**Background**

Municipal water utilities inspect house drains and small sewers that nobody can enter. They tender for a tethered pipe inspection crawler with a camera and a powered cable reel, worked by a crew of two from a van and watched on a tablet.

**Goals**
- Inspect straight runs of 100 m, in bores from 100 to 250 mm, at 0.25 m/s.
- Carry the camera within 10 mm of the pipe's axis in each of these bores, without tipping its view. The crew may set this before launch, with hand tools.
- Show any point of the pipe wall square on, all the way round.
- Report the distance travelled within 1%.
- Let the reel haul the crawler back when its power has failed in the pipe.
- For a stuck crawler, the tether and its attachment to the crawler must bear a pull of 1,500 N.

**Constraints**
- 300 systems a year.
- The crawler is at most 650 mm long, so that it can be turned into the pipe from a 1,000 mm manhole chamber.
- The stowed reel fits a van bay 600 mm long, 450 mm wide and 600 mm high, without the tablet. One person rolls it over paving.
- The whole set weighs at most 40 kg.
- The van gives 230 V mains. The system is rated at 400 W, with no more than 48 V in the pipe.
- The crawler works in grit and under 5 m of water. Its housings withstand 1 bar of internal pressure.
- The reel has an emergency stop. Releasing it must not restart anything.
- The maker is a small machining and sheet-metal shop. It has no casting or injection tools, and a few fitters assemble each set at the bench.

**Design reasoning**

**A 100 mm bore sets the crawler, a 250 mm bore sets its camera**

I start with the pull. A 7 mm tether weighs 45 g/m, so 100 m dragged at a friction of 0.4 take 4.5 × 9.81 × 0.4 = 18 N. With the reel's resistance and rolling drag I plan for 25 N.

In the smallest pipe, wheels 72 mm across touch the wall at 29 mm from the middle, which puts the axles 4.7 mm below the pipe's axis. The folded camera then rides 6 mm above that axis, with about 4 mm free over its lift. On the same wheels in a 250 mm bore, the fully raised camera stays 25 mm low. So I bolt 110 mm wheels over the small ones, with two M4 screws each. They bring the camera to 127 mm above the invert, against an axis at 125. The small wheels serve bores up to about 200 mm and the large ones from about 175.

For the drive I compare geared motors in the hull with a motor in each wheel. Gearing makes better use of the current, but a dead gear train may not turn backwards. Four locked wheels under a 5.7 kg crawler skid at 0.6 × 56 = 34 N, and with the tether's 18 N that makes 52 N. A free-standing reel tips at about that pull. Direct-drive hub motors roll when dead, and they leave the hull to the electronics.

Each motor gives 0.45 N m at 1 A. On the large wheels, 55 mm in radius, four pull 4 × 0.45 / 0.055 = 33 N. The price is heat: 1 A through 14 ohm loses 14 W for 4 W of work. At 82 rpm the crawler makes 0.47 m/s on large wheels and 0.31 on small ones.

Each motor sits in a sealed can in a 58 mm bore of the body, held by two radial screws, so it comes out as a unit. Two 6800 bearings carry the wheel. Two lip seals lie back to back, one against water and one against the gas fill.

The body is one 6061 block, milled. At 300 a year, without casting tools, that is the plain choice, and it leaves few joints to seal. The gas pushes on 49 × 128 mm of cover: 0.1 MPa × 6,270 mm² = 627 N, or 78 N for each of eight M3 screws.

**Raising and aiming the camera**

A single arm would be simpler, but it would tip the camera by the 29.5 degrees it swings. Two 104 mm links form a parallelogram and lift it level by 50 mm. A motor here would need another seal and more wiring, and the bore is known before launch, so the lift is set by hand. An M4 screw clamps the lower link on two fibre washers. At 1.8 N m it presses with about 2,250 N, so 2 × 0.25 × 2,250 × 3.4 mm gives 3.8 N m. The camera and its seat ask 0.65.

The head rolls endlessly through a slip ring and tilts 92 degrees each way, which covers the whole wall. Both axes use the same small gear motor of 0.12 N m. Roll gears it 17 to 31 for about 0.2 N m, tilt 17 to 51 for about 0.3. Seal friction is most of the load, and I must measure it cold. The camera's larger housings are turned or milled in 6061, its gears hobbed in brass.

**A reel that feels the tether**

The drum has a 200 mm core and lies 224 mm wide between its flanges. The cable guide lays 30 turns a layer, so 120 m of tether fill five layers and part of a sixth. Travel limits keep five turns on, which leaves about 115 m. A 200 W servo drives it through 25:1 and a 15 to 40 tooth chain. That gives 25 N m and 40 rpm, so even the innermost layer runs at 0.43 m/s.

The reel must pay out when the crawler pulls lightly. Motor current would be the easy signal, but 3 N at a 134 mm radius is only 0.006 N m at the motor, and gearbox drag hides that. I read the chain instead. An acetal shoe on a load cell bends its tight strand by 12 degrees and feels a fifth of its force. The cell must also survive the full brake torque, about 300 N on the shoe, so 3 N of tether pull show as only 1.4 N. That is a thin signal. The measuring wheel backs it up by showing when the tether lags. Whether the two together pay out reliably has to be tried with a full and a nearly empty drum.

An empty reel of about 21 kg tips sideways at roughly 206 N × 0.10 m / 0.40 m = 52 N, so hauling stops at 40. Lowering or lifting the crawler takes more, and the reel must then be strapped down before 70 N are released. If the strap is forgotten, they tip even a reel with its 53 N of tether on, at 259 N × 0.10 m / 0.40 m = 65 N. So a switch in the strap's anchor must make the drum brake above 40 N until the strap is tight. The anchor's place on the frame, and a spring in it that yields only to a tight strap, have to be worked out.

A second chain turns a reversing screw at 18/40 of the drum's speed. With a 16 mm lead, the guide moves 7.2 mm a turn for a 7 mm tether. On the carriage, a sprung roller presses the tether on a wheel of 15.9 mm radius, which rolls 99.9 mm a turn.

The frame is 5052 sheet, laser-cut and folded: 2.5 mm sides on a 6 mm base. Sheet suits the volume and needs no tools of its own. Slots in the sides and in the motor's cradle set both chains. I buy motors, bearings, seals, slip rings, chains, castors and the power supply. The tyres are moulded onto their hubs, which this shop can't do, so a rubber moulder must be asked for tools and a price.

**Wires, building and repair**

The tether's two cores carry 48 V and data. Their 4.3 ohm leave 36 V at 2.7 A, so the crawler's boards limit the four motors to 80 W. Ducts of 12 mm pass the motor leads with their plugs on. The camera's lead is tied along the lower link, with a bow on the cover for the slack that folding takes.

The motors go into the body first, then the tail, the boards and the cover, the lift, the camera and last the wheels. On the reel, one side plate is fitted, then drum and level wind, then the other plate. The chains, handle and electrics tray follow. To change a motor, the fitter takes off its wheel and the cover, and for a rear motor the upper board too, unplugs the leads and loosens the two radial screws.

**What the brief gets**

- 100 m at 0.25 m/s: length and speed met, with 115 m and at least 0.31 m/s. Grip is to be tested: 25 N need a friction of about 0.54 on small wheels in a 200 mm bore, and a greasy invert may not give it. The crawler then needs ballast, whose mass and room have to be worked out.
- Camera within 10 mm of the axis, level: met, 6 mm off in the 100 mm bore and 2 mm in the 250.
- Any point of the wall square on: missed. The lens reaches it, but the lamps roll without tilting and always shine ahead, so their beams pass the wall beside the lens. Smaller lamps must go into the head and tilt with it, and their room and heat have to be worked out. Whether enough light then falls on the wall beside the lens is to be tested.
- Distance within 1%: the wheel is 0.1% off. Slip is to be tested.
- Hauling back a dead crawler: 40 N against 18 N of tether drag plus rolling and seals, to be tested.
- 1,500 N on the tether and its attachment: met by the tether, which is rated at 160 kgf, or 1,569 N. One for 150 kgf would bear 1,471 N and miss by 2%. At about 2,800 MPa the added 98 N take 0.04 mm² of aramid, so it stays 7 mm thick. In the attachment the lowest tail screw, an M4, takes 1,500 × 51 / 56.5 = 1,354 N, or 154 MPa, where even class A2-50 yields only at 210. The tether's hold in its potted plug is to be tested. The drum isn't in this path. Its brake slips at 87 / 0.1035 = 840 N at most, so a stuck crawler is pulled by the tether ahead of the reel.
- Crawler length: met, 562 mm of 650 folded, with the plug's guard.
- Stowed reel: met, 534 × 382 × 530 mm in a bay of 600 × 450 × 600.
- Rolling by one person: to be tested. The handle rests only about 500 mm up, which is low for a long push. A peg nearer its hinge must stop it higher; the peg's place and load are still to be settled.
- Mass: met at an estimated 33.1 kg of 40, to be weighed.
- Power: 48 V in the pipe, as allowed. Drum, brake and tether take (4.4 + 0.15 + 2.7) × 48 = 348 W and the router 5 W. The supply's own loss comes on top, so 400 W from the mains need an efficiency above 353 / 400 = 88%, which isn't shown. Either its data sheet confirms that, or the drum's current limit must come down.
- 5 m of water and 1 bar inside: the lip seals are rated for 1 bar. The assemblies are to be tested.
- Grit: not shown. The wheels' seals run on bare 303 steel, softer than the 45 HRC usual under such lips. The hubs must get a hard coating there, and its wear is to be tested.
- Emergency stop: met. It opens two self-holding relays, which cuts the drum's drive and the tether and lets the spring brake close. Only the power button brings the relays back.

One weakness remains that the brief doesn't name: both chains run unguarded inside an open frame. Hands must stay out while the drum is live, so both chains must get fixed sheet guards, for which the room beside the drum has to be worked out.

The model that follows doesn't yet have the guards, the strap's switch, the tilting lamps, the hubs' hard coating or the handle's new peg. All five hold up its release, the first two also any trial by a crew.

design.py (build123d, millimetres) builds the pieces and their assembly, and ends with product, the parts list, where each made piece names the folder of its shop programs. Its other words: bodies: what moves as one, the first standing still; joins: how the copies of a body hold; joints: a tree, each at 0 in the pose drawn; stops: copies that meet at the end of a range; loops: pins that close a linkage; couples: gears, screws, belts and cables; springs: their two ends; cables: drawn only; order: each copy with the way it comes from, and how far; show: about six seconds of the product at work; yearly: how many are made in a year; spec: the ratings, loads, sizes and flows of such a product; drives: what moves each axis; tools: tool points with their payload. Part 1 of 5:

FILE: design.py
"""Tethered pipe crawler with four hub motors, a hand-set camera lift and a powered reel."""
import math

from build123d import *


X, Y, Z = Vector(1, 0, 0), Vector(0, 1, 0), Vector(0, 0, 1)
SIDES = (-1, 1)
BASE = (Align.CENTER, Align.CENTER, Align.MIN)
LEAD_IN = 0.4  # chamfer on seats and spigots
PRESS, SLIP, BOND = 0.01, 0.015, 0.025  # on the radius: interference, sliding fit, glue line
SEAT_PRESS, JOURNAL_PRESS, REEL_PRESS, RING_SLIDE = 0.01, 0.008, 0.01, 0.015  # on the diameter: one ring of each bearing is pressed (N7, m5), the other slides (H7, g6)
PITCH = {1.6: 0.35, 2: 0.4, 3: 0.5, 4: 0.7, 5: 0.8, 6: 1}  # ISO coarse threads
CLEAR = {1.6: 1.8, 2: 2.4, 3: 3.4, 4: 4.5, 5: 5.5, 6: 6.6}
SINK = {2: 4.6}  # countersinks
CLINCH_HOLE = {3: 4.2, 4: 5.4, 5: 6.4}
CORD, GLAND_DEEP, GLAND_WIDE = 1.5, 1.15, 2  # static O-rings and their grooves
EXTERNAL_CIRCLIP_T = 1  # ring thickness
EXTERNAL_CIRCLIP_LUG = 3.3  # height of the lugs, across the ring
EXTERNAL_CIRCLIP_B = 1.8  # ring's width opposite the gap
EXTERNAL_CIRCLIP_HOLE = 1.5  # plier holes
EXTERNAL_CIRCLIP_WIDE = 3.0  # width of a lug, along the ring
EXTERNAL_CIRCLIP_GROOVE = 9.6  # groove diameter
EXTERNAL_CIRCLIP_GAP = 2.4  # gap between the lugs, fitted

# ---- Crawler: x forward from the front axle, z up from the axles
WHEELBASE = 215
DISC_R, DISC_HALF, DISC_BORE = 33.5, 13, 58
HULL_X, HULL_HALF, BILGE_R, DECK = (-177, -38), 33, 20, 21
CROWN_R, CROWN_Z = 39, 7  # hump, hood and tail share this circle
HOOD_X, HOOD_HALF, HOOD_UNDER, STERN = -209, 19, 39, -254
ROOT_R = 5.5  # inside corners of the body's outline
BAY_X, BAY_HALF, BAY_FLOOR, BAY_CORNER = (-169, -46), 22, -21, 6
BAY_MID, BAY_LONG, SEAL_OFFSET = sum(BAY_X) / 2, BAY_X[1] - BAY_X[0], 2.5
DUCT_D, DUCT_SLOPE, DUCT_Z, STERN_DUCT = 12, 35, -3, 10  # wire ducts from the bay to the motors and the tail, which pass a lead with its plug on
LOCK_ANGLES, LOCK_Y = (48, -72), 6.5  # radial screws that hold the motors
COVER_X, HUMP_FRONT, COVER_T = (-181, -38), -138, 4
COVER_SCREWS = [(x, s * 28.5) for x in (-156, -128, -88, -52) for s in SIDES]
DECK_GLAND, ELBOW_UP = (-119, -8), 9.5
AXLE_BOARD, BOARD_T, STANDOFF, BAY_POSTS, PLUG_TOP = (104, 40), 1.6, 12, (8, 16), 8  # wires have 6 to turn over each plug
AXLE_BOARD_HOLES = [(a * 47.5, b * 15.5) for a in SIDES for b in SIDES]
AXLE_SOCKETS = {-1: (41, -4.5), 1: (41, 4.5), "bus in": (-41, -4.5), "bus out": (-41, 4.5), "camera": (12, -16.5)}  # -1 and 1: the motors
HOOD_SCREWS, HOOD_SINK, KEEL_SCREW = [(s * 7, 39.5) for s in SIDES], 9, -17

# Hub motor and wheels: z outward from the crawler's middle
CAN_START, CAN_FLANGE, CAN_R, CAN_INSIDE, CAN_WALL, CAN_END, NOSE_R, NOSE_END = 3, 15.5, 27, 24.8, 28.5, 31, 12, 35.5
CAN_NOTCHES, NOTCH_WIDE, NOTCH_FLOOR = 6, 8, 31
CAN_SEAL, STUB_PLATE_R, STUB_WEB, STUB_RIM, COIL_ROOM, STUB_R, STUB_END = 10.7, 25.5, 6, 8.5, (13.2, 20), 12, 25
STUB_WIRES, STUB_HOLE, STUB_SCREW_Z, LOCK_DEEP = 18.5, 10, 6, 1
STATOR_Z, STATOR_R, ROTOR_R, ROTOR_IN, ROTOR_END = (9, 23), 20.5, 24, 22.5, 26.5
HUB_BEARING, HUB_BEARINGS_Z, HUB_SEAL = (10, 19, 5), (5, 20), (12, 19, 3)  # 6800; two seals back to back, one against the water and one against the gas fill
DRIVE_HEX, HEX_Z, HUB_FACE, PILOT_R, PILOT_Z, PILOT_PLAY = 8, 37, 42, 20.5, 39, 0.07
LAND_LEAD = (1.6, 0.7)  # length and depth of the 24 degree cone that leads the seals' lips onto the ground land; the hexagon lies inside it
RIM_Z, RIM_R, RIM_LIP, RIM_END = 16, 30, 18.5, 34
SMALL_TYRE = [(RIM_R, RIM_LIP), (35, RIM_LIP), (36, 19.5), (36, 29), (31.5, RIM_END), (RIM_R, RIM_END)]  # on these, and folded, the crawler has 4 of headroom in a 100 mm bore
WHEEL_R, WHEEL_IN, WHEEL_OUT, CORE_R, CORE_Z, CORE_NECK = 55, 47, 70, 30, 50, 24
CORE_CONE = [(CORE_NECK, 46), (CORE_R, 52)]
TREAD = [(WHEEL_R, 51), (50, 60), (41, 68.5)]  # the tread's crown, from the floor line outward
GROOVES, GROOVE_W, GROOVE_DEEP, SIPE_W, SIPE_DEEP = 14, 4, 2.5, 3.5, 1
WHEEL_BOLT_R, FACE_HOLE_R, FACE_RING_R = 16.3, 23.3, 15.7
HUBS = [(0, -1, 144), (0, 1, 20), (-WHEELBASE, -1, 50), (-WHEELBASE, 1, 75)]  # axle, side, angle of the wheel bolts

# Tail: z rearward, x up
TAIL_LONG, TAIL_BORE, TAIL_WALL, CAP_T, CAP_SPIGOT, CAP_BOLT_R = 53, 60, 6, 8, 6, 34.5
TAIL_HOLES = [(0, STERN_DUCT, 12), (KEEL_SCREW, CLEAR[4], 9)]  # height, diameter and O-ring of each hole through the wall
SOCKET_AT, EYE_AT, VALVE_AT = (-18.5, 0), (25, 0), (8, 0)
GUARD_R, GUARD_GAP, GUARD_ROOT, GUARD_LONG, EYE_POST = 19, 23, 23, 75, 40
PLUG_BORE, PLUG_SEAL, PLUG_SEAT, PLUG_FLANGE, PLUG_THREAD, PLUG_GRIP, STUD_END = 11, 8.7, 12, 16.5, 14.5, 58, -12
KEY_BORE, KEY_MOUTH, PLUG_KEY, PLUG_FACE, PLUG_STEP = 8, 4.5, (2.5, 5.2), -5, 6  # the key enters 9.5 from home, the thread at 6.5, the pins at 4
PLUG_PINS, PIN_PROUD, INSERT_FLANGE = [(0, s * 1.8) for s in SIDES], 4, 2  # pins on the crawler, sunk sockets on the live tether
POWER_BOARD_D, POWER_BOARD_HOLES = 56, [(4, s * 21) for s in SIDES]
POWER_SOCKETS = {"tether": (-22.5, 0), "bus": (-15, 0), "modem": (20, 0)}
XH_PITCH, XH_MOUTH, XH_AXIS, WIRE_LOOP = 2.5, 5.8, 3.5, (6.3, -12)  # the tether's JST XH plug lies along the board's back; radius and place of its wires' loop
PEDESTAL_AT, PEDESTAL, GAP_PAD, PAD_GAP = (4, 11), (22, 9), 1.5, 1.2  # in the board's frame: a pedestal of the cap takes the 24 V converter's heat through a soft pad
VIDEO_BOARD, VIDEO_GAP = (20, 49), 7  # the video encoder rides on the modem

# Lift: a parallelogram, drawn at the top of its 50 mm
LINK, LIFT_ANGLE, LIFT_DROP = 104, 33, 29.5
LOWER_PIVOT, PIVOT_STEP = Vector(-51, 0, 34), Vector(-15, 0, 5)
PIN_D, PIN_HEAD, EYE_R, LINK_HALF, SLOT_HALF, BRACKET_HALF = 4, 6.5, 4, 3.5, 3.7, 12
FRICTION_T, CHEEK_T, YOKE = 0.8, 3, (21, 27)
CHANNEL_HALF, CHANNEL_WALL, CHANNEL_WEB, CHANNEL_DEEP, CHANNEL_BEVEL, CHANNEL_EYE, SKIRT_X = 13.5, 2, 1, 6.5, 1.5, 5, (42, LINK - 16)
SLOT_FLOOR = DECK + COVER_T + 2
HEEL = (LOWER_PIVOT.Z - SLOT_FLOOR - LINK_HALF) / math.sin(math.radians(LIFT_ANGLE))  # meets the slot's floor at the top of the lift
HEAD_ROOM = X * LINK + PIVOT_STEP.rotate(Axis.Y, LIFT_ANGLE - LIFT_DROP)  # where the upper pin's head sinks into the lower link when folded
LEAD_Y, LEAD_D, TIES = -7.1, 7, (34, 41)
SEAT_PIVOT = LOWER_PIVOT + X.rotate(Axis.Y, -LIFT_ANGLE) * LINK

# Camera seat and roll axis: measured from the barrel's rear face
BARREL_REAR = Vector(80, 0, 61)
SEAT_X, SEAT_HEEL, SEAT_WALL, SEAT_HALF, SEAT_Z, CRADLE_TOP = (-49, -10), -54, -30, 23.5, (-19.5, 22), 2.5
SEAT_LOCK = SEAT_PIVOT - BARREL_REAR
SEAT_BOLT, TONGUE_TOP, BRACKET_FRONT = Vector(-34, 0, 28.5), 33.5, -26
CLAMP_SCREWS, CLAMP_LEDGE = [(-20, s * 20.3) for s in SIDES], 11.5
BASE_R, BASE_BORE, BASE_END, COLLAR_R, COLLAR_Z, COLLAR_SCREW = 17.5, 16, -61, 21, (-9.5, -2), -5.75
BASE_FLOOR, BASE_SHOULDER, BASE_FLAT, BASE_WALL, BASE_RELIEF = -37, -41, -2.4, 1.8, (0.6, -8.2)
CAMERA_GLAND, GLAND_HIGH = (8.5, 3.5), 13  # set forward, so that the lead bends at R22 over the front axle when the lift is folded
ROLL_BEARING, ROLL_BEARINGS_Z, ROLL_SEAL, ROLL_SEAL_Z = (12, 24, 6), (-25.7, -13.7), (16, 24, 3), -3.5  # 6901, and two seals back to back
HOUSING_END, HOUSING_SEAL, PLATE_T, PLATE_SCREW, SPINDLE_IN, SPINDLE_BORE = -30.5, -11.5, 2.5, 13.9, 8, 7
GEAR_SEAT, GEAR_SHIM, CAPSULE = 9, 0.5, (6.5, 14, 3)  # the slip ring's case, length and rotor; it lies in the spindle
DRIVE_PIN, DRIVE_PIN_Z, PLATE_VENT = (2, 4), -17, 9  # a pin in the spindle turns the slip ring's rotor by a slot, and leaves the bore open to the gas fill
MODULE, FACE, PINION_TEETH, ROLL_TEETH, TILT_TEETH, BACKLASH = 0.4, 3.5, 17, 31, 51, 0.04
GEAR_GAP, GEAR_MOTOR_SIZE, GEAR_MOTOR_BUSH, MOTOR_SHAFT, SHAFT_FLAT = 0.6, (10, 12, 25), 4, 3, 1  # N20
MOTOR_SCREWS, MOTOR_SINK = (-4.5, 4.5), 1.5
ROLL_CENTRES = MODULE * (PINION_TEETH + ROLL_TEETH) / 2

# Fork and head: measured from the tilt axis
BARREL_LONG, BARREL_R, BARREL_FLAT, FORK_TIP, NOSE_CONE, NOSE_SLOPE = 52, 25, 24, 16, 9, 9
FORK_HALF, FORK_GAP, FORK_THROAT, SIDE_START, GASKET_T = 15, 9.2, -24, -49, 0.4
WELL_X, WELL_HALF, GEAR_ROOM, GEAR_ROOM_END, WIRE_ROOM, WIRE_ROOM_X = (-42, -27), 12, 19.6, 12, 23, (-18, 4.5)
SIDE_SCREWS = [(x, s * 16) for x in (-45, -16, 9) for s in SIDES]
IDLER_X = -MODULE * TILT_TEETH
TILT_MOTOR_X = IDLER_X - MODULE * (TILT_TEETH + PINION_TEETH) / 2
TILT_BEARING, TILT_FLANGE, TRUNNION_IN, TRUNNION_BORE, IDLER_SEAT = (6, 10, 3), (11.2, 0.6), 2.5, 4, 3.7  # MF106
TILT_FLOAT, HEAD_PIN, HEAD_PIN_Y, TRUNNION_FLAT = 0.05, (2, 4), 3.8, 2.6  # end float of each bearing; a pin clocks the trunnion to the lens, and a flat the gear to the trunnion
CAMERA_SEAT = (10.1, 14)
TILT_SEAL, TILT_GROOVE, TILT_LIP = (6.07, 1.78), (9.2, 2.1), 6.3  # an X-ring seals both ways
STOP_R, STOP_PIN, STOP_IN, STOP_SLOT, TILT_END = 7.5, (2, 6), 3.9, (2.5, 2), 92  # a pin in the fork and an arc in the gear end the tilt
FORK_PINS = [(IDLER_X, 3 - 2 * PRESS, IDLER_SEAT), (-STOP_R, STOP_PIN[0] + 2 * SLIP, STOP_IN)]  # place, reamed size and depth
RIBS, RIB_GAP, KNOB_X = (-48, -45, -42, -27), 1.5, -34.5
FACET = [(3, BARREL_R), (FORK_TIP, 22.2)]  # flat on each side cover, toward the lamps
HEAD_R, HEAD_HALF, HEAD_FLAT, BEZEL, BEZEL_T = 23, 8.9, 19, (17.6, 17), 3.5
BEZEL_SCREWS = [(a * 6.2, b * 6) for a in SIDES for b in SIDES]
LAMP_Y, LAMP, LAMP_T, LAMP_PITCH, LAMP_D, LAMP_WIRE = 15.6, (26.4, 12.4), 7, 9.2, 8, 2
LAMP_SCREWS = [(a * 10.6, b * 3.6) for a in SIDES for b in SIDES]
CAMERA_BOARD, CAMERA_BOARD_X, CAMERA_BOARD_T, INSULATOR_T = (34, 22), -23, 0.8, 0.5
CAMERA_BOARD_HOLES = [(13.5, s * 7.5) for s in SIDES]
CAMERA_SOCKETS = {"slip ring": (-10.3, -7.7), "motor": (-13, 7.7), "far lamp": (-7.6, 7.7), "camera": (9.5, 0), "near lamp": (6.5, -7.5)}

# ---- Reel: x forward from its front, y from its middle, z up from the floor
REEL_AT, REEL_YAW = (-75, 545, 0), -8
REEL_HALF, REEL_FLOOR, REEL_TOP, REEL_LONG, BASE_T = 160, 134, 516, 476, 6
SHOULDER_Z, BROW_X, BACK_X, KNEE_Z = 430, -72, -398, 440
SIDE_T, FLANGE, FLANGE_HOLE, PANEL_T = 2.5, 25, 14.5, 2
INSIDE, BOLT_Y = REEL_HALF - SIDE_T, REEL_HALF - FLANGE_HOLE
SIDE_OUTLINE = [(-REEL_LONG, REEL_FLOOR), (0, REEL_FLOOR), (0, SHOULDER_Z), (BROW_X, REEL_TOP), (BACK_X, REEL_TOP), (BACK_X, KNEE_Z)]
HAND_SLOT, PEEP_SLOT = ((-240, 425), 155, 55), ((-51, 417), 46, 30)  # centre, length, height
FOOT_SCREWS, FRONT_HOLES, STRIP_SCREWS, STRIP_TOP = (-115, -250, -455), (151, 314), (14, 39), 47
SLOPE = (Vector(BROW_X, 0, REEL_TOP) - Vector(0, 0, SHOULDER_Z)).normalized()
SLOPE_OUT = Vector(SLOPE.Z, 0, -SLOPE.X)
TRAY_X, TRAY_FLOOR, TRAY_HALF, TRAY_LIP, TRAY_NUT = (-376, -95), 458, 155, 20, 13
TRAY_BRIM, LID_UNDER, LID_GASKET = REEL_TOP - SIDE_T - 1.7, REEL_TOP - SIDE_T + GASKET_T, (14, 2.5)  # lips and end walls press 0.3 into the lid seals
SEAL_INSIDE, DRAIN_D, DRAINS = 8, 3, [(x, s * 140) for x in (-360, -111) for s in SIDES]
ANTENNA_AT, ANTENNA, ANTENNA_STUD = (-330, 0), (46, 14), (12, 10)  # on the lid, behind the tablet
TRAY_NUTS_X = (TRAY_X[0] - TRAY_NUT, TRAY_X[1] + TRAY_NUT)
LID_HALF, LID_SCREW_Y, VISOR_X, VISOR_Z, PANEL_Z = 134.5, 120, -70, 492, 484
PANEL_SCREWS = [(s * 125, 473) for s in SIDES]
CONTROLS = {"stop": (-72, 22, 21), "knob": (0, 7, 14), "button": (72, 19, 14)}  # y, thread, arch in the visor
INLET_Y, EARTH_AT, GROMMETS = 115, (-340, 140), [(-135, s * 136) for s in SIDES]
UNITS = {"supply": ((-310, -30), (115, 215, 30), [(a * 25, b * 75) for a in SIDES for b in SIDES]), "driver": ((-207, 82), (76, 118, 34), [(0, -45), (0, 45)]), "router": ((-200, -12), (90, 56, 24), [(0, -18), (0, 18)])}  # centre, size, screws
SUPPLY_LIFT = 5  # the mains part stands clear of the floor
REEL_BOARD, REEL_BOARD_AT, WIRE_PITCH = (80, 90), (-200, -92), 2.5
REEL_BOARD_HOLES = [(a * 35, b * 40) for a in SIDES for b in SIDES]
REEL_SOCKETS = {"supply": (-34, -20), "driver": (20, -16), "tether": (33, -28), "encoder": (35, -9), "stop": (35, 5), "brake": (26, 8), "control": (35, 24), "knob": (20, 40), "router": (4, 40), "button": (-16, 40), "tension": (-35, 20)}

DRUM = Vector(-247, 0, 296)
DRUM_R, DRUM_HALF, DRUM_T, DRUM_RIM, SPOKES, SPOKE_W, WINDOW_IN = 157, 112, 3, 22, 6, 26, 108
CORE_D, CORE_WALL, TIE_R, TIE_LONG, COIL_R, TETHER_D = 200, 3, 93.9, 246, 134, 7
SHAFT_D, SHAFT_MID, SHAFT_STEP, SHAFT_ENDS, DRUM_KEY, KEY_Y, TETHER_IN = 20, 25, 100, (-165, 180), (36, 6), 122, -88
BEND_R, ANCHOR_T, ANCHOR_X, ANCHOR_GRIP, CORE_NOTCH = 30, 10, 40, 6, (-17, 31)  # the tether's inner end turns in over a horn and is clamped on the flange
HORN_R = BEND_R - TETHER_D / 2
HORN_X = CORE_D / 2 - HORN_R
ANCHOR_SCREWS = [(HORN_X, 0), *[((ANCHOR_X + HORN_X) / 2, BEND_R + s * 10) for s in SIDES]]
DRUM_HUB_R, DRUM_HUB_SPIGOT, DRUM_HUB_END, DRUM_BOLT_R, KEYWAY = 32, 18, 120, 25, 6.06
DRUM_BEARING, DRUM_BEARING_Y, HOUSING_R, HOUSING_SPIGOT, HOUSING_T = (20, 42, 12), 153, 45, 26, 8  # 6004
HUB_SCREWS, HUB_COVER_R, HUB_COVER_T, RING_WIRE, RING_LUG = [(a * 14, b * 35) for a in SIDES for b in SIDES], 56, 16, 29.5, -12
MOTOR, CHAIN_SET = Vector(-62.5, 0, 180), 4  # both chains run unguarded inside the frame and sag 3%; slots of this travel set them
GEARBOX, GEARBOX_FACE, GEARBOX_BOLT, CRADLE_Y, CRADLE_WIDE, CRADLE_TOP_Z = 60, 113, 24.75, (30, 125), 96, 161
CRADLE_NOTCH = (82, 94), 10, 6  # from and to, height, depth
CRADLE_SCREWS = [(a * 39.5, y) for a in SIDES for y in (45, 112)]
DRIVE_CHAIN = dict(pitch=9.525, roller=6.35, inside=5.72, wide=11, high=8.2, tooth=5.3, links=74, teeth=(40, 15), y=134)  # 06B-1
WIND_CHAIN = dict(pitch=6.35, roller=3.3, inside=3.18, wide=7.9, high=5.8, tooth=2.8, links=92, teeth=(18, 40), y=-132)  # 04C-1
CLIP_WINDOW, CLIP_BASE, RISER_X = (14, 6.5), 1.5, -137  # clips hold the leads flat on the side plates, 10 and more from the chains, on both sides of each strand
PLATE_CLIPS, RING_CLIP, FLOOR_CLIP = {-1: (200, 245, 345, 390), 1: (172, 230, 310, 385)}, -176, 100
SHOE, SHOE_R, SHOE_THREAD = Vector(-183, 0, 170), 40, 14  # the drive chain's lower strand carries the tether's pull, and a shoe on a load cell bends it by 12 degrees
CELL, CELL_END, CELL_Y, CELL_HOLES, CELL_POST = (80, 12.7), -155.5, 128, (5, 20), 35  # its holes lie so far from each end

WIND = Vector(-48.5, 0, 293)  # axis of the reversing screw
WIND_R, WIND_ROOT, WIND_LEAD, WIND_GROOVE, WIND_STROKE = 10, 7.5, 16, 3, 104  # the groove keeps its lead so far to each side
RETURN_RISE, RETURN_STEPS = WIND_LEAD / 8, 10  # beyond that, its lead passes evenly from one hand to the other in half a turn
WIND_FLOORS = (WIND_ROOT + 0.02, WIND_ROOT + 0.04)  # right and left hand: each cut stays just off the floor of the one before
WIND_BEARING, ROD_D, ROD_UP, BLOCK_T, BLOCK_HALF = (12, 28, 8), 12, 71, 12, 22  # 6001
ROD_SHOULDER, ROD_SLIT, ROD_SCREW = ROD_UP + 8, 2.5, -15  # a screw across the slit clamps the guide rod
BLOCK_SCREWS, BLOCK_Y, BLOCK_HOLE = [(-15, 17), (15, 17), (0, 86)], INSIDE - BLOCK_T, ((0, 56), 7)
CARRIAGE_AT, CARRIAGE_Y, WEB_Y, WEB_HALF, BOSS_R = -12, (-15, 19), 13, 34, 19
BUSH, BUSH_PROUD, BUSH_GROOVE = (21, 30), 4.8, (20, 1.3)  # LM12UU; a circlip in its groove lies on the carriage
PAWL_FACE, PAWL_BORE, PAWL_FLOAT, CAP_THREAD = 30, 12.5, 0.4, 12  # the cap is DIN 908 M14 x 1.5
BLADE, BLADE_TIP, BLADE_FULL, BLADE_HOLLOW = 2.5, 1.2, 3, WIND_ROOT + 0.5  # the blade spans 94 degrees and a crossing 68, so it keeps its groove with up to 0.9 of float
TABLE_Z, GUIDE_T, ROLLER_D, ROLLER_L, SLEEVE_D, GUIDE_X = 86, 3, 9, 32, 5, (-44, 44)
GUIDE_END, GUIDE_TOP, TETHER_Z, SHEAVE_D, SHEAVE_W, SHEAVE_X, BAR_T, BAR_HIGH = 49, TABLE_Z + GUIDE_T, 108, 20, 8, 28.5, 2, 11
GUIDE_POSTS, GUIDE_SCREWS = [(x, s * 8.5) for x in GUIDE_X for s in SIDES], [(s * 14, -9.2) for s in SIDES]
SHEAVE_Z = (TETHER_Z - (TETHER_D + SHEAVE_D) / 2, TETHER_Z + (TETHER_D + SHEAVE_D) / 2 + 0.5)  # they take the tether's pull, so that it runs level past the measuring wheel
SHEAVES = [(s * SHEAVE_X, z) for z in SHEAVE_Z for s in SIDES]
METER_R, METER_HUB, METER_SCREW = 15.9, 6, 8  # the measuring wheel rolls 100 mm a turn
PINCH_D, PINCH_PIVOT, PINCH_PIN, PINCH_WIDE, PINCH_HEEL, PINCH_TIP = 14, -12, 10, 9.6, (-6, -8), (28, -5.5)  # a sprung arm presses the tether on the wheel with 15 N
SPRING_AT, SPRING_D, SPRING_WIRE, SPRING_COILS, SPRING_FREE, SPRING_FITTED = (12, WEB_Y - PINCH_PIN / 2), 5, 0.6, 9, 17, 12
PINCH_Z = TETHER_Z - (TETHER_D + PINCH_D) / 2
METER_Z = TETHER_Z + TETHER_D / 2 + METER_R
METER_LEAD, LOOP_X, LOOP_TOP, LOOP_END = 4, -26, 80, 8  # clamps on carriage and motor grip the encoder's lead, so that its loop swings midway between screw and drum

CASTOR_R, CASTOR_W, CASTOR_H, CASTOR_TRAIL, CASTOR_T, PEDAL = 50, 30, REEL_FLOOR - BASE_T, 35, 2.5, 95
FRONT_CASTOR, REAR_CASTOR = (-52, 118), (-395, 105)
PEDAL_NOTCH = -447, (65, 133)  # lets a foot onto each brake pedal
CASTOR_HOLES = [(a * 40, b * 30) for a in SIDES for b in SIDES]
CUP_AT, CUP_R, CUP_H, CUP_SCREWS = (-3, -66), 24, 66, [(-9, s * 11) for s in SIDES]
PEG_AT, PEG_D = Vector(-89, -REEL_HALF, 461), 22
HANDLE_TOP, HANDLE_LEAN, HANDLE_LONG, HANDLE_D, HANDLE_WALL, HANDLE_BEND = Vector(-343, 0, 478), 21, 446, 20, 1.5, 60
HANDLE_HINGE, HANDLE_GAP, HINGE_WASHER, RIVET_NUT = 32, 3.2, (8.4, 16, 1.6), (9, 13, 1.5, 11.2)  # the nut's body, head, head thickness and depth once set
PAD_DOWN, PAD, PAD_SCREWS = 220, (50, 11, 15), (-15, 15)  # the stowed handle leans on these
HANDLE_DOWN, HANDLE_Y = (-Z).rotate(Axis.Y, HANDLE_LEAN), REEL_HALF + HANDLE_GAP + HANDLE_D / 2
HANDLE_PIVOT, HANDLE_AHEAD = HANDLE_TOP + HANDLE_DOWN * HANDLE_HINGE, HANDLE_DOWN.rotate(Axis.Y, -90)
TABLET_FOOT, TABLET, TABLET_LEAN, TABLET_YAW = Vector(-112, -6, LID_UNDER + PANEL_T), (254, 160, 11), 23, -6


# ---- Features and sketches that many pieces share
def place(at, way=Z, x=None):
    """The frame at a point whose z points along way."""
    way = Vector(way)
    return Location(Plane(Vector(at), x if x is not None else (Y if abs(way.normalized().X) > 0.9 else X), way))


def polar(r, angle):
    return r * math.cos(math.radians(angle)), r * math.sin(math.radians(angle))


def outline(points, plane=Plane.XZ):
    """A closed sketch; a third number rounds that corner."""
    with BuildSketch(plane) as sketch:
        with BuildLine():
            Polyline(*[p[:2] for p in points], close=True)
        make_face()
        for p in points:
            if len(p) > 2:
                fillet(sketch.vertices().sort_by_distance((p[0], p[1], 0))[0], p[2])
    return sketch.sketch


def bore(at, way, d, deep, lead_in=0.0):
    """A flat-bottomed or through hole."""
    with Locations(place(at, way)):
        Cylinder(d / 2, deep, align=BASE, mode=Mode.SUBTRACT)
        if lead_in:
            Cone(d / 2 + lead_in, d / 2, lead_in, align=BASE, mode=Mode.SUBTRACT)


def drilled(at, way, d, deep):
    """A blind hole that ends in the drill's point."""
    bore(at, way, d, deep)
    with Locations(place(Vector(at) + Vector(way) * deep, way)):
        Cone(d / 2, 0, 0.3 * d, align=BASE, mode=Mode.SUBTRACT)


def tapped(at, way, m, deep):
    """A blind thread, with its core hole two pitches deeper."""
    bore(at, way, m, deep)
    drilled(at, way, m - PITCH[m], deep + 2 * PITCH[m])


def sunk(at, way, m, head_d, head_deep, through):
    """A counterbored clearance hole."""
    bore(at, way, CLEAR[m], through)
    bore(at, way, head_d, head_deep)


def block(x, y, z, mode=Mode.ADD):
    with Locations((sum(x) / 2, sum(y) / 2, sum(z) / 2)):
        Box(abs(x[1] - x[0]), abs(y[1] - y[0]), abs(z[1] - z[0]), mode=mode)


def rod(at, way, d, long):
    with Locations(place(at, way)):
        Cylinder(d / 2, long, align=BASE)


def hexagon(at, way, flats, long, mode=Mode.ADD):
    with BuildSketch(Plane(place(at, way))) as sketch:
        RegularPolygon(flats / 2, 6, major_radius=False)
    extrude(sketch.sketch, amount=long, mode=mode)


def notch(r, z, deep, wide):
    """The four corners of a groove in a turned outline, with z rising."""
    return [(r, z - wide / 2), (r - deep, z - wide / 2), (r - deep, z + wide / 2), (r, z + wide / 2)]


def side_plane(y):
    """Sketches in x and z at y; they extrude toward -y."""
    return Plane.XZ.offset(-y)


def gear_teeth(teeth):
    """Involute teeth of 20 degrees, one of them on +x."""
    pitch = MODULE * teeth / 2
    base, tip, root = pitch * math.cos(math.radians(20)), pitch + MODULE, pitch - 1.25 * MODULE
    involute = lambda r: math.tan(math.acos(base / r)) - math.acos(base / r)
    half = lambda r: math.degrees((math.pi * MODULE / 2 - BACKLASH) / 2 / pitch + involute(pitch) - involute(max(r, base)))
    step = 360 / teeth
    with BuildLine() as tooth:
        ThreePointArc(*[polar(r, -half(r)) for r in (root, pitch, tip)])
        Line(polar(tip, -half(tip)), polar(tip, half(tip)))
        ThreePointArc(*[polar(r, half(r)) for r in (tip, pitch, root)])
        Line(polar(root, half(root)), polar(root, step - half(root)))
    return Face(Wire([edge.rotate(Axis.Z, k * step) for k in range(teeth) for edge in tooth.edges()]))


def folded(points, y, t=PANEL_T):
    """The section of a panel about its middle line in x and z; the inside radius is one thickness."""
    line, faces = [Vector(*p) for p in points], []
    normals = [(b - a).normalized().rotate(Axis.Z, 90) for a, b in zip(line, line[1:])]
    for s in SIDES:
        corners = []
        for p, a, b in zip(line, normals[:1] + normals, normals + normals[-1:]):
            q, turn = p + (a + b) / (1 + a.dot(b)) * s * t / 2, a.cross(b).Z
            corners.append((q.X, q.Y, t * (1 if turn * s > 0 else 2)) if abs(turn) > 0.01 else (q.X, q.Y))
        faces += corners[::s]
    return outline(faces, side_plane(y))


# ---- Crawler body
def duct(axle):
    """Where the wire duct meets the motor bore of an axle, and its way up into the bay."""
    inward = -1 if axle == 0 else 1
    run, rise = polar(1, DUCT_SLOPE)
    return Vector(axle + inward * DISC_BORE / 2, 0, DUCT_Z), Vector(inward * run, 0, rise)


def lock_screws():
    """The point on the disc's rim and the outward way of each radial screw."""
    ways = [X.rotate(Axis.Y, -a) for a in LOCK_ANGLES]
    return [(Vector(axle, side * LOCK_Y, 0) + way * DISC_R, way) for axle, side, _ in HUBS for way in ways]


def seal_track(wide):
    with BuildSketch(Plane.XY.offset(DECK)) as sketch:
        with Locations((BAY_MID, 0)):
            for grow, mode in ((SEAL_OFFSET + wide / 2, Mode.ADD), (SEAL_OFFSET - wide / 2, Mode.SUBTRACT)):
                RectangleRounded(BAY_LONG + 2 * grow, 2 * (BAY_HALF + grow), BAY_CORNER + grow, mode=mode)
    return sketch.sketch


def make_body():
    with BuildPart() as body:
        with BuildSketch(side_plane(DISC_HALF)) as spine:  # axle discs, neck and the post of the hood
            with Locations((0, 0), (-WHEELBASE, 0)):
                Circle(DISC_R)
            Polygon((STERN, -DISC_R), (0, -DISC_R), (0, DECK), (HOOD_X, DECK), (HOOD_X, HOOD_UNDER), (STERN, HOOD_UNDER), align=None)
            fillet([v for v in spine.vertices() if 0 < v.Y < DISC_R and v.X > STERN], ROOT_R)
        extrude(amount=2 * DISC_HALF)
        extrude(outline([(-HULL_HALF, -DISC_R, BILGE_R), (HULL_HALF, -DISC_R, BILGE_R), (HULL_HALF, DECK), (-HULL_HALF, DECK)], Plane.YZ.offset(HULL_X[0])), amount=HULL_X[1] - HULL_X[0])
        with BuildSketch(Plane.YZ.offset(STERN)):  # hood over the rear axle
            with Locations((0, CROWN_Z)):
                Circle(CROWN_R)
            with Locations((0, HOOD_UNDER + CROWN_R / 2)):
                Rectangle(2 * HOOD_HALF, CROWN_R, mode=Mode.INTERSECT)
        extrude(amount=HOOD_X - STERN)
        with BuildSketch(Plane.XY.offset(DECK)):  # electronics bay
            with Locations((BAY_MID, 0)):
                RectangleRounded(BAY_LONG, 2 * BAY_HALF, BAY_CORNER)
        extrude(amount=BAY_FLOOR - DECK, mode=Mode.SUBTRACT)
        extrude(seal_track(GLAND_WIDE + 0.2), amount=-GLAND_DEEP, mode=Mode.SUBTRACT)
        for axle, side, _ in HUBS:
            bore((axle, side * DISC_HALF, 0), -Y * side, DISC_BORE, DISC_HALF + 1, 2 * LEAD_IN)
        for axle in (0, -WHEELBASE):
            at, way = duct(axle)
            bore(at - way * 8, way, DUCT_D, 36)
        for at, way in lock_screws():
            bore(at + way * 3, -way, 4, 9)
        for x, y in COVER_SCREWS:
            tapped((x, y, DECK), -Z, 3, 7)
        for x, y in AXLE_BOARD_HOLES:
            tapped((BAY_MID + x, y, BAY_FLOOR), -Z, 3, 7)
        for y, z in HOOD_SCREWS:
            bore((HOOD_X + 1, y, z), -X, CLEAR[4], HOOD_X - STERN + 1, (HOOD_SINK - CLEAR[4]) / 2 + 1)
        bore((STERN, 0, 0), X, STERN_DUCT, 12)
        tapped((STERN, 0, KEEL_SCREW), X, 4, 9)
    return body.part


def pivot_holes(at, side):
    """A shoulder screw enters from this side and screws into the other cheek."""
    bore(at + Y * side * BRACKET_HALF, -Y * side, PIN_D, BRACKET_HALF)
    bore(at, -Y * side, 3, BRACKET_HALF)


def make_top_cover():
    top, upper = DECK + COVER_T, LOWER_PIVOT + PIVOT_STEP
    with BuildPart() as cover:
        block(COVER_X, (-HULL_HALF, HULL_HALF), (DECK, top))
        with BuildSketch(Plane.YZ.offset(COVER_X[0])):  # hump
            with Locations((0, CROWN_Z)):
                Circle(CROWN_R)
            with Locations((0, DECK + CROWN_R / 2)):
                Rectangle(2 * HULL_HALF, CROWN_R, mode=Mode.INTERSECT)
        extrude(amount=HUMP_FRONT - COVER_X[0])
        rear, front = upper.X - 6, LOWER_PIVOT.X + 5  # foot of the lift
        step = upper.X + 6
        extrude(outline([(rear, top), (front, top), (front, LOWER_PIVOT.Z + 4), (step, LOWER_PIVOT.Z + 4), (step, upper.Z + 5), (rear, upper.Z + 5)], side_plane(BRACKET_HALF)), amount=2 * BRACKET_HALF)
        block((rear, front), (-SLOT_HALF, SLOT_HALF), (SLOT_FLOOR, top + 30), Mode.SUBTRACT)
        for at in (LOWER_PIVOT, upper):
            pivot_holes(at, 1)
        with BuildSketch(Plane.XY.offset(DECK)):  # room for the desiccant
            with Locations(((BAY_X[0] + HUMP_FRONT - 4) / 2, 0)):
                RectangleRounded(HUMP_FRONT - 4 - BAY_X[0], 36, BAY_CORNER)
        extrude(amount=16, mode=Mode.SUBTRACT)
        for x, y in COVER_SCREWS:
            bore((x, y, DECK), Z, CLEAR[3], COVER_T)
            bore((x, y, top), Z, 6.5, 20)
        bore((*DECK_GLAND, DECK), Z, 12, COVER_T)
    return cover.part


# ---- Hub motor: an outer rotor on a bell, inside a sealed can
def stub_screws():
    return [Vector(*polar(1, 30 + 90 * k)) for k in range(4)]


def make_motor_can():
    spigot, seal_r, seals = DISC_BORE / 2 - SLIP, HUB_SEAL[1] / 2, NOSE_END - 2 * HUB_SEAL[2]
    with BuildPart() as can:
        revolve(outline([(STUB_PLATE_R + LEAD_IN, CAN_START), (spigot - LEAD_IN, CAN_START), (spigot, CAN_START + LEAD_IN), *notch(spigot, LOCK_Y, LOCK_DEEP, 5), *notch(spigot, CAN_SEAL, GLAND_DEEP, GLAND_WIDE),
                         (spigot, DISC_HALF), (DISC_R - 0.5, DISC_HALF), (DISC_R - 0.5, CAN_FLANGE), (CAN_R, CAN_FLANGE), (CAN_R, CAN_END - 1), (CAN_R - 1, CAN_END), (NOSE_R, CAN_END), (NOSE_R, NOSE_END),
                         (seal_r + LEAD_IN, NOSE_END), (seal_r, NOSE_END - LEAD_IN), (seal_r, seals), (7, seals), (7, CAN_WALL), (CAN_INSIDE, CAN_WALL),
                         (CAN_INSIDE, STUB_RIM), (STUB_PLATE_R, STUB_RIM), (STUB_PLATE_R, CAN_START + LEAD_IN)]), Axis.Z)
        with BuildSketch(Plane.XY.offset(DISC_HALF)):  # a lever draws the can by these notches
            with PolarLocations(NOTCH_FLOOR + NOTCH_WIDE / 2, CAN_NOTCHES, 30):
                RectangleRounded(NOTCH_WIDE, NOTCH_WIDE, 2.2)
        extrude(amount=CAN_FLANGE - DISC_HALF, mode=Mode.SUBTRACT)
        for out in stub_screws():
            bore(out * spigot + Z * STUB_SCREW_Z, -out, CLEAR[2], 4, (SINK[2] - CLEAR[2]) / 2 + LOCK_DEEP)
    return can.part


def make_stator_stub():
    """Slides into the can and is screwed there, so that a motor can be opened."""
    plate, stub, seat = STUB_PLATE_R - SLIP, STUB_R - BOND, (HUB_BEARING[1] + RING_SLIDE) / 2
    inner, outer = HUB_BEARINGS_Z[0] + HUB_BEARING[2], HUB_BEARINGS_Z[1]
    with BuildPart() as part:
        revolve(outline([(seat + LEAD_IN, CAN_START), (plate, CAN_START), (plate, STUB_RIM - LEAD_IN), (plate - LEAD_IN, STUB_RIM), (COIL_ROOM[1], STUB_RIM), (COIL_ROOM[1], STUB_WEB), (COIL_ROOM[0], STUB_WEB),
                         (COIL_ROOM[0], STATOR_Z[0]), (stub, STATOR_Z[0]), (stub, STUB_END - LEAD_IN), (stub - LEAD_IN, STUB_END), (seat + LEAD_IN, STUB_END), (seat, STUB_END - LEAD_IN),
                         (seat, outer), (seat - 1, outer), (seat - 1, inner), (seat, inner), (seat, CAN_START + LEAD_IN)]), Axis.Z)
        bore((STUB_WIRES, 0, CAN_START), Z, STUB_HOLE, STUB_RIM)
        for out in stub_screws():
            tapped(out * plate + Z * STUB_SCREW_Z, -out, 2, 3.2)
    return part.part


def make_output_hub():
    shaft, land, end, spigot = (HUB_BEARING[0] + JOURNAL_PRESS) / 2, HUB_SEAL[0] / 2, HUB_FACE - 0.2, ROTOR_IN - BOND
    corner = round(DRIVE_HEX / math.sqrt(3), 1)
    with BuildPart() as hub:
        revolve(outline([(0, 2.5), (shaft - LEAD_IN, 2.5), (shaft, 2.5 + LEAD_IN), *notch(shaft, HUB_BEARINGS_Z[0] - 0.55, 0.2, 1.1), (shaft, STUB_END), (6.2, STUB_END), (6.2, STUB_END + 0.5), (spigot, STUB_END + 0.5),
                         (spigot, ROTOR_END), (ROTOR_R, ROTOR_END), (ROTOR_R, CAN_WALL - 0.5), (land, CAN_WALL - 0.5), (land, HEX_Z - LAND_LEAD[0]), (land - LAND_LEAD[1], HEX_Z),
                         (corner, HEX_Z), (corner, end - LEAD_IN), (corner - LEAD_IN, end), (0, end)]), Axis.Z)
        with BuildSketch(Plane.XY.offset(HEX_Z)):  # the hexagon drives the wheel
            Circle(land + 1)
            RegularPolygon(DRIVE_HEX / 2 - 2 * SLIP, 6, major_radius=False, mode=Mode.SUBTRACT)
        extrude(amount=end - HEX_Z, mode=Mode.SUBTRACT)
        tapped((0, 0, end), -Z, 5, 10)
    return hub.part


def make_wheel_hub():
    pilot = PILOT_R - PILOT_PLAY
    with BuildPart() as hub:
        revolve(outline([(CAN_R + 0.5, RIM_Z), (DISC_R, RIM_Z), (DISC_R, RIM_LIP), (RIM_R, RIM_LIP), (RIM_R, RIM_END), (25, PILOT_Z - 0.5), (pilot, PILOT_Z - 0.5), (pilot, HUB_FACE - LEAD_IN), (pilot - LEAD_IN, HUB_FACE),
                         (0, HUB_FACE), (0, HEX_Z), (NOSE_R + 0.5, HEX_Z), (NOSE_R + 0.5, CAN_END + 0.6), (CAN_R + 0.5, CAN_END + 0.6)]), Axis.Z)
        hexagon((0, 0, HEX_Z), Z, DRIVE_HEX, HUB_FACE - HEX_Z, Mode.SUBTRACT)
        for s in SIDES:
            bore((s * WHEEL_BOLT_R, 0, HUB_FACE), -Z, 4, HUB_FACE - CAN_END)
    return hub.part


def make_small_tyre():
    with BuildPart() as tyre:
        revolve(outline(SMALL_TYRE), Axis.Z)
        with BuildSketch(Plane.XY.offset(RIM_LIP)):
            with PolarLocations(36, GROOVES):
                RectangleRounded(4, 2.5, 0.6)
        extrude(amount=RIM_END - RIM_LIP, mode=Mode.SUBTRACT)
    return tyre.part

def make_wheel_core():
    with BuildPart() as core:
        revolve(outline([(PILOT_R + LEAD_IN, PILOT_Z), (CORE_NECK, PILOT_Z), *CORE_CONE, (CORE_R, WHEEL_OUT), (FACE_RING_R, WHEEL_OUT), (FACE_RING_R, WHEEL_OUT - 0.5), (0, WHEEL_OUT - 0.5),
                         (0, WHEEL_OUT - 6), (10.5, WHEEL_OUT - 6), (10.5, HUB_FACE), (PILOT_R, HUB_FACE), (PILOT_R, PILOT_Z + LEAD_IN)]), Axis.Z)
        for s in SIDES:
            sunk((s * WHEEL_BOLT_R, 0, WHEEL_OUT), -Z, 4, 8, 5, WHEEL_OUT - HUB_FACE)
            bore((0, s * (FACE_RING_R - 1.5), WHEEL_OUT), -Z, 4.2, 3)
        for k in range(4):  # for the next size of wheel
            tapped((*polar(FACE_HOLE_R, 45 + 90 * k), WHEEL_OUT), -Z, 4, 8)
    return core.part


def make_large_tyre():
    (r0, z0), (r1, z1), (r2, z2) = TREAD
    with BuildPart() as tyre:
        with BuildSketch(Plane.XZ):
            with BuildLine():
                Polyline((r2, z2), (38.5, WHEEL_OUT - 0.4), (CORE_R, WHEEL_OUT - 0.4), *CORE_CONE[::-1], (CORE_NECK, PILOT_Z + 1), (31, PILOT_Z + 1), (34, CORE_Z), (40, CORE_Z), (42, WHEEL_IN), (r0 - 1, WHEEL_IN), (r0, WHEEL_IN + 1), (r0, z0))
                ThreePointArc(*TREAD)
            make_face()
        revolve(axis=Axis.Z)
        groove = [(r0 - GROOVE_DEEP, WHEEL_IN - 1), (r0 + 3, WHEEL_IN - 1), (r0 + 3, WHEEL_OUT), (r2 - 1, WHEEL_OUT), (r2 - 1, z2 - GROOVE_DEEP + 0.5), (r1 - 2, z1 - 1.5), (r0 - GROOVE_DEEP, z0 - 0.5)]
        sipe = [(r0 - SIPE_DEEP, z0 + 0.5), (r0 + 2, z0 + 0.5), (r0 + 2, z1 + 6), (r1 - 3.8, z1 + 6), (r1 - 3.8, z1 + 2.8), (r1 - 0.2, z1 - 1.5)]
        for cut, wide, start in ((groove, GROOVE_W, 0), (sipe, SIPE_W, 0.5)):
            planes = [Plane.XZ.rotated((0, 0, (k + start) * 360 / GROOVES)) for k in range(GROOVES)]
            extrude([outline(cut, plane).face() for plane in planes], amount=wide / 2, both=True, mode=Mode.SUBTRACT)
    return tyre.part


# ---- Tail
def cap_screws():
    return [polar(CAP_BOLT_R, 45 + 90 * k) for k in range(4)]


def make_tail_housing():
    r = TAIL_BORE / 2
    with BuildPart() as tail:
        revolve(outline([(0, 0), (CROWN_R - 0.5, 0), (CROWN_R, 0.5), (CROWN_R, TAIL_LONG), (r + 0.8, TAIL_LONG), (r, TAIL_LONG - 0.8), (r, TAIL_WALL), (0, TAIL_WALL)]), Axis.Z)
        for z, d, ring in TAIL_HOLES:
            bore((z - CROWN_Z, 0, 0), Z, d, TAIL_WALL)
            bore((z - CROWN_Z, 0, 0), Z, ring + 2 * CORD + 0.5, GLAND_DEEP)
        for y, z in HOOD_SCREWS:
            tapped((z - CROWN_Z, y, 0), Z, 4, 11)
        for x, y in cap_screws():
            tapped((x, y, TAIL_LONG), -Z, 4, 9)
    return tail.part


def make_tail_cap():
    spigot = TAIL_BORE / 2 - 2 * SLIP
    with BuildPart() as cap:
        revolve(outline([(0, -CAP_SPIGOT), (spigot - LEAD_IN, -CAP_SPIGOT), (spigot, LEAD_IN - CAP_SPIGOT), *notch(spigot, -3, GLAND_DEEP, GLAND_WIDE), (spigot, 0), (CROWN_R, 0), (CROWN_R, CAP_T - 1), (CROWN_R - 1, CAP_T), (0, CAP_T)]), Axis.Z)
        for x, y in cap_screws():
            bore((x, y, 0), Z, CLEAR[4], CAP_T)
        bore((*SOCKET_AT, CAP_T), -Z, 16, CAP_T + CAP_SPIGOT)
        bore((*SOCKET_AT, CAP_T), -Z, 20, GLAND_DEEP)
        bore((*VALVE_AT, CAP_T), -Z, 5, CAP_T + CAP_SPIGOT)
        tapped((*EYE_AT, CAP_T), -Z, 5, 9)
        for x, y in POWER_BOARD_HOLES:
            tapped((x, y, -CAP_SPIGOT), Z, 3, 7)
        with BuildSketch(Plane((0, 0, -CAP_SPIGOT), X, -Z)):
            with Locations(PEDESTAL_AT):
                RectangleRounded(*PEDESTAL, 1)
        extrude(amount=STANDOFF - PAD_GAP)
    return cap.part


def keyway(z, play=0.0, mode=Mode.ADD):
    wide, to = PLUG_KEY
    block((0, to - play), (play - wide / 2, wide / 2 - play), z, mode)


def make_tail_connector():
    """M16 x 1.5 into the cap, and the same for the plug's coupling nut; one keyway clocks insert and plug, the plug's O-ring seals in the reamed bore, and two prongs guard it."""
    r, nose = PLUG_BORE / 2, KEY_BORE / 2
    with BuildPart() as shell:
        revolve(outline([(nose, STUD_END), (7, STUD_END), (8, STUD_END + 1), (8, -4), (6.8, -4), (6.8, -1.2), (8, -1.2), (8, 0), (GUARD_R, 0), (GUARD_R, GUARD_LONG), (GUARD_GAP / 2, GUARD_LONG), (GUARD_GAP / 2, GUARD_ROOT),
                         (8, GUARD_ROOT), (8, PLUG_THREAD), (7.25, PLUG_THREAD), (7.25, PLUG_SEAT), (r + 0.5, PLUG_SEAT), (r, PLUG_SEAT - 0.5), (r, KEY_MOUTH + 1), (r - 0.1, KEY_MOUTH + 1), (r - 0.1, KEY_MOUTH), (nose, KEY_MOUTH)]), Axis.Z)
        keyway((STUD_END, KEY_MOUTH), mode=Mode.SUBTRACT)
        block((-GUARD_GAP / 2 - 0.2, GUARD_GAP / 2 + 0.2), (-GUARD_R, GUARD_R), (GUARD_ROOT + 1, GUARD_LONG), Mode.SUBTRACT)
    return shell.part


# ---- Lift: each link lies along x from its pivot on the cover
def make_lower_link():
    inner = BRACKET_HALF + FRICTION_T
    outer, back, front = inner + CHEEK_T, LINK - YOKE[1], LINK - YOKE[0]
    half = [(-HEEL - EYE_R, LINK_HALF), (back, LINK_HALF, 3.2), (back, outer, 3), (LINK + EYE_R, outer), (LINK + EYE_R, inner), (front, inner, 3.2)]
    with BuildPart() as link:
        with BuildSketch(side_plane(outer)):
            with Locations(((LINK - HEEL) / 2, 0)):
                SlotCenterToCenter(LINK + HEEL, 2 * LINK_HALF)
        extrude(amount=2 * outer)
        extrude(outline(half + [(p[0], -p[1], *p[2:]) for p in half[::-1]], Plane.XY), amount=LINK_HALF, both=True, mode=Mode.INTERSECT)
        for x in (0, LINK):
            bore((x, outer, 0), -Y, PIN_D + (0.1 if x else 0), 2 * outer)
        bore(HEAD_ROOM - Y * outer, Y, PIN_HEAD + 1, outer)
    return link.part


def make_upper_link():
    neck, inner = 10, CHANNEL_HALF - CHANNEL_WALL
    half = [(-EYE_R, LINK_HALF), (neck, LINK_HALF, 2.2), (neck, CHANNEL_HALF), (LINK - neck, CHANNEL_HALF), (LINK - neck, LINK_HALF, 2.2), (LINK + EYE_R, LINK_HALF)]
    with BuildPart() as link:
        with BuildSketch(side_plane(CHANNEL_HALF)):
            with Locations((LINK / 2, 0)):
                SlotCenterToCenter(LINK, 2 * LINK_HALF)
        extrude(amount=2 * CHANNEL_HALF)
        block((CHANNEL_EYE, LINK - CHANNEL_EYE), (-CHANNEL_HALF, CHANNEL_HALF), (-LINK_HALF, -CHANNEL_WEB), Mode.SUBTRACT)
        for s in SIDES:  # the skirts shield the camera lead
            block(SKIRT_X, (s * inner, s * CHANNEL_HALF), (-CHANNEL_DEEP, 0))
        extrude(outline(half + [(p[0], -p[1], *p[2:]) for p in half[::-1]], Plane.XY), amount=CHANNEL_DEEP, both=True, mode=Mode.INTERSECT)
        chamfer([e for e in link.edges().filter_by(Axis.X).group_by(Axis.Z)[-1] if abs(e.center().Y) > inner], CHANNEL_BEVEL)
        for x in (0, LINK):
            bore((x, LINK_HALF, 0), -Y, PIN_D, 2 * LINK_HALF)
    return link.part


def make_lift_bracket():
    top, upper = SEAT_Z[1], SEAT_LOCK + PIVOT_STEP
    with BuildPart() as bracket:
        extrude(outline([(SEAT_X[0] + 1, top), (BRACKET_FRONT, top), (BRACKET_FRONT, TONGUE_TOP, 3), (upper.X + 3, upper.Z + LINK_HALF, 10), (upper.X - 4.5, upper.Z + LINK_HALF, 4), (upper.X - 4.5, upper.Z - 3, 4)], side_plane(BRACKET_HALF)), amount=2 * BRACKET_HALF)
        extrude(outline([(upper.X - 8, -SLOT_HALF), (BRACKET_FRONT - 3, -SLOT_HALF, 3.2), (BRACKET_FRONT - 3, SLOT_HALF, 3.2), (upper.X - 8, SLOT_HALF)], Plane.XY.offset(top)), amount=30, mode=Mode.SUBTRACT)
        for at in (upper, SEAT_BOLT):
            pivot_holes(at, -1)
        bore(SEAT_LOCK + Y * BRACKET_HALF, -Y, PIN_D + 0.1, 2 * BRACKET_HALF)
    return bracket.part


def make_camera_seat():
    low, top, half = *SEAT_Z, SEAT_HALF
    with BuildPart() as seat:
        extrude(outline([(8 - half, low), (half - 8, low), (half, low + 9), (half, top - 4), (half - 6, top), (6 - half, top), (-half, top - 4), (-half, low + 9)], Plane.YZ.offset(SEAT_HEEL)), amount=SEAT_X[1] - SEAT_HEEL)
        block((SEAT_HEEL, SEAT_X[0]), (-half, half), (-2, top), Mode.SUBTRACT)
        block((SEAT_WALL, SEAT_X[1]), (-half, half), (CRADLE_TOP, top), Mode.SUBTRACT)
        tongue = SLOT_HALF - 0.05  # for the bracket
        extrude(outline([(SEAT_X[0], -tongue), (SEAT_WALL, -tongue, 3), (SEAT_WALL, tongue, 3), (SEAT_X[0], tongue)], Plane.XY.offset(top)), amount=TONGUE_TOP - top, dir=Z)
        bore((SEAT_X[1], 0, 0), -X, 2 * BASE_R, SEAT_X[1] - SEAT_HEEL)
        for at, d in ((SEAT_LOCK, PIN_D + 0.1), (SEAT_BOLT, PIN_D)):
            bore(at + Y * SLOT_HALF, -Y, d, 2 * SLOT_HALF)
        for x, y in CLAMP_SCREWS:
            tapped((x, y, CRADLE_TOP), -Z, 3, 8)
    return seat.part


def make_camera_clamp():
    low, top, half = CRADLE_TOP + 0.5, SEAT_Z[1] - 0.4, SEAT_HALF
    with BuildPart() as clamp:
        extrude(outline([(-half, low), (half, low), (half, CLAMP_LEDGE + 1, 2), (12, top, 2), (-12, top, 2), (-half, CLAMP_LEDGE + 1, 2)], Plane.YZ.offset(SEAT_WALL + 0.5)), amount=SEAT_X[1] - SEAT_WALL - 0.5)
        bore((SEAT_X[1], 0, 0), -X, 2 * BASE_R - 2 * SLIP, SEAT_X[1] - SEAT_WALL)
        with BuildSketch(Plane.XY.offset(CLAMP_LEDGE)):
            with Locations(*[(x, y * 1.1) for x, y in CLAMP_SCREWS]):
                RectangleRounded(11, 14, 3.2)
        extrude(amount=top, mode=Mode.SUBTRACT)
        for x, y in CLAMP_SCREWS:
            bore((x, y, low), Z, 3.2, CLAMP_LEDGE)
    return clamp.part


# ---- Camera roll: z forward from the barrel's rear face, x up
def collar_screws():
    return [Vector(*polar(1, 60 + 120 * k)) for k in range(3)]


def base_section():
    """The turned cup; its mouth is relieved, so that the O-ring passes the collar screws' holes untouched."""
    r, mouth = BASE_R - SLIP, BASE_BORE + BASE_RELIEF[0]
    return [(0, BASE_END), (r - LEAD_IN, BASE_END), (r, BASE_END + LEAD_IN), (r, COLLAR_Z[0]), (COLLAR_R, COLLAR_Z[0]), (COLLAR_R, COLLAR_Z[1]), (mouth, COLLAR_Z[1]),
            (mouth, BASE_RELIEF[1]), (BASE_BORE, BASE_RELIEF[1] - 1.5), (BASE_BORE, BASE_FLOOR), (0, BASE_FLOOR)]


def make_camera_base():
    with BuildPart() as base:
        revolve(outline(base_section()), Axis.Z)
        block((BASE_FLAT, BASE_R), (-BASE_R, BASE_R), (BASE_END, BASE_SHOULDER), Mode.SUBTRACT)
        with BuildSketch(Plane.XY.offset(BASE_FLOOR)) as pocket:  # for the roll motor
            Circle(BASE_BORE - 0.2)
            with Locations((BASE_FLAT - BASE_WALL - BASE_BORE, 0)):
                Rectangle(2 * BASE_BORE, 2 * BASE_BORE, mode=Mode.INTERSECT)
            fillet(pocket.vertices(), 5.2)
        extrude(amount=BASE_END + BASE_WALL - BASE_FLOOR, mode=Mode.SUBTRACT)
        bore((*CAMERA_GLAND, BASE_SHOULDER), Z, 12, BASE_FLOOR - BASE_SHOULDER)
        for way in collar_screws():
            bore(way * (BASE_BORE - 1) + Z * COLLAR_SCREW, way, 3, 8)
    return base.part


def make_roll_housing():
    spigot, seat, front = BASE_BORE - SLIP, (ROLL_BEARING[1] - SEAT_PRESS) / 2, ROLL_SEAL_Z + ROLL_SEAL[2]
    rear_stop, front_stop = ROLL_BEARINGS_Z[0] + ROLL_BEARING[2], ROLL_BEARINGS_Z[1]
    with BuildPart() as housing:
        revolve(outline([(seat + LEAD_IN, HOUSING_END), (spigot - LEAD_IN, HOUSING_END), (spigot, HOUSING_END + LEAD_IN), *notch(spigot, HOUSING_SEAL, GLAND_DEEP, GLAND_WIDE), *notch(spigot, COLLAR_SCREW, LOCK_DEEP, 3.4),
                         (spigot, COLLAR_Z[1]), (COLLAR_R, COLLAR_Z[1]), (COLLAR_R, front), (seat + LEAD_IN, front), (seat, front - LEAD_IN),
                         (seat, front_stop), (seat - 1, front_stop), (seat - 1, rear_stop), (seat, rear_stop), (seat, HOUSING_END + LEAD_IN)]), Axis.Z)
        bore((-ROLL_CENTRES, 0, HOUSING_END), Z, 8.5, 4.5)  # room for the pinion
        for s in SIDES:
            tapped((0, s * PLATE_SCREW, HOUSING_END), Z, 2, 4.2)
    return housing.part


def make_roll_spindle():
    land, shaft, seat, end = ROLL_SEAL[0] / 2 + PRESS, (ROLL_BEARING[0] - RING_SLIDE) / 2, GEAR_SEAT / 2 + 2 * PRESS, HOUSING_END + GEAR_GAP
    shoulder, step = ROLL_BEARINGS_Z[1] + ROLL_BEARING[2], ROLL_BEARINGS_Z[0]
    with BuildPart() as spindle:
        revolve(outline([(SPINDLE_BORE / 2, end), (seat - LEAD_IN, end), (seat, end + LEAD_IN), (seat, step), (shaft - LEAD_IN, step), (shaft, step + LEAD_IN), (shaft, shoulder), (land - 0.5, shoulder), (land, shoulder + 1),
                         (land, SPINDLE_IN - LEAD_IN), (land - LEAD_IN, SPINDLE_IN), (SPINDLE_BORE / 2, SPINDLE_IN)]), Axis.Z)
        bore((0, 0, DRIVE_PIN_Z), X, DRIVE_PIN[0] - 2 * PRESS, land)
    return spindle.part


def motor_seat(at, way, across):
    """Holes for a gear motor's bush and its two screws, from the side of the gears."""
    bore(at, way, GEAR_MOTOR_BUSH + 0.1, PLATE_T)
    for offset in MOTOR_SCREWS:
        sunk(at + across * offset, way, 1.6, 3.2, MOTOR_SINK, PLATE_T)


def make_motor_plate():
    with BuildPart() as plate:
        Cylinder(BASE_BORE - 0.1, PLATE_T, align=BASE)
        bore((0, 0, 0), Z, CAPSULE[0], PLATE_T)
        motor_seat(Vector(-ROLL_CENTRES, 0, PLATE_T), -Z, Y)
        for x, y in ((0, -PLATE_SCREW), (0, PLATE_SCREW), (PLATE_VENT, 0)):
            bore((x, y, 0), Z, 2.1, PLATE_T)
    return plate.part


def spur_gear(teeth, hole, hub_d=0, hub_z=(0, 0), flat=0):
    with BuildPart() as gear:
        extrude(gear_teeth(teeth), amount=FACE, dir=Z)
        if hub_d:
            rod((0, 0, hub_z[0]), Z, hub_d, hub_z[1] - hub_z[0])
        bore((0, 0, -1), Z, hole, FACE + 3)
        if flat:
            block((flat, hole / 2), (-hole / 2, hole / 2), (0, FACE))
    return gear.part


def make_pinion():
    """Bonded on the flat of the motor's shaft."""
    return spur_gear(PINION_TEETH, MOTOR_SHAFT + 2 * BOND, flat=SHAFT_FLAT + BOND)


def make_roll_gear():
    return spur_gear(ROLL_TEETH, GEAR_SEAT, 11.2, (0, ROLL_BEARINGS_Z[0] - GEAR_SHIM - HOUSING_END - GEAR_GAP))


def stop_arc():
    """The middle line of the slot; the stop pin runs on into its round ends."""
    half = TILT_END - math.degrees((STOP_SLOT[0] - STOP_PIN[0]) / 2 / STOP_R)
    return CenterArc((0, 0), STOP_R, 180 - half, 2 * half, mode=Mode.PRIVATE)


def make_tilt_gear():
    blank, arc = spur_gear(TILT_TEETH, TILT_BEARING[0] + 2 * BOND, flat=TRUNNION_FLAT + BOND), stop_arc()
    with BuildPart() as gear:
        add(blank)
        with BuildSketch():
            SlotArc(arc, STOP_SLOT[0])
        extrude(amount=STOP_SLOT[1], mode=Mode.SUBTRACT)
    return gear.part


def make_idler():
    return spur_gear(TILT_TEETH, 3.03, 6, (-0.5, FACE + 0.4))
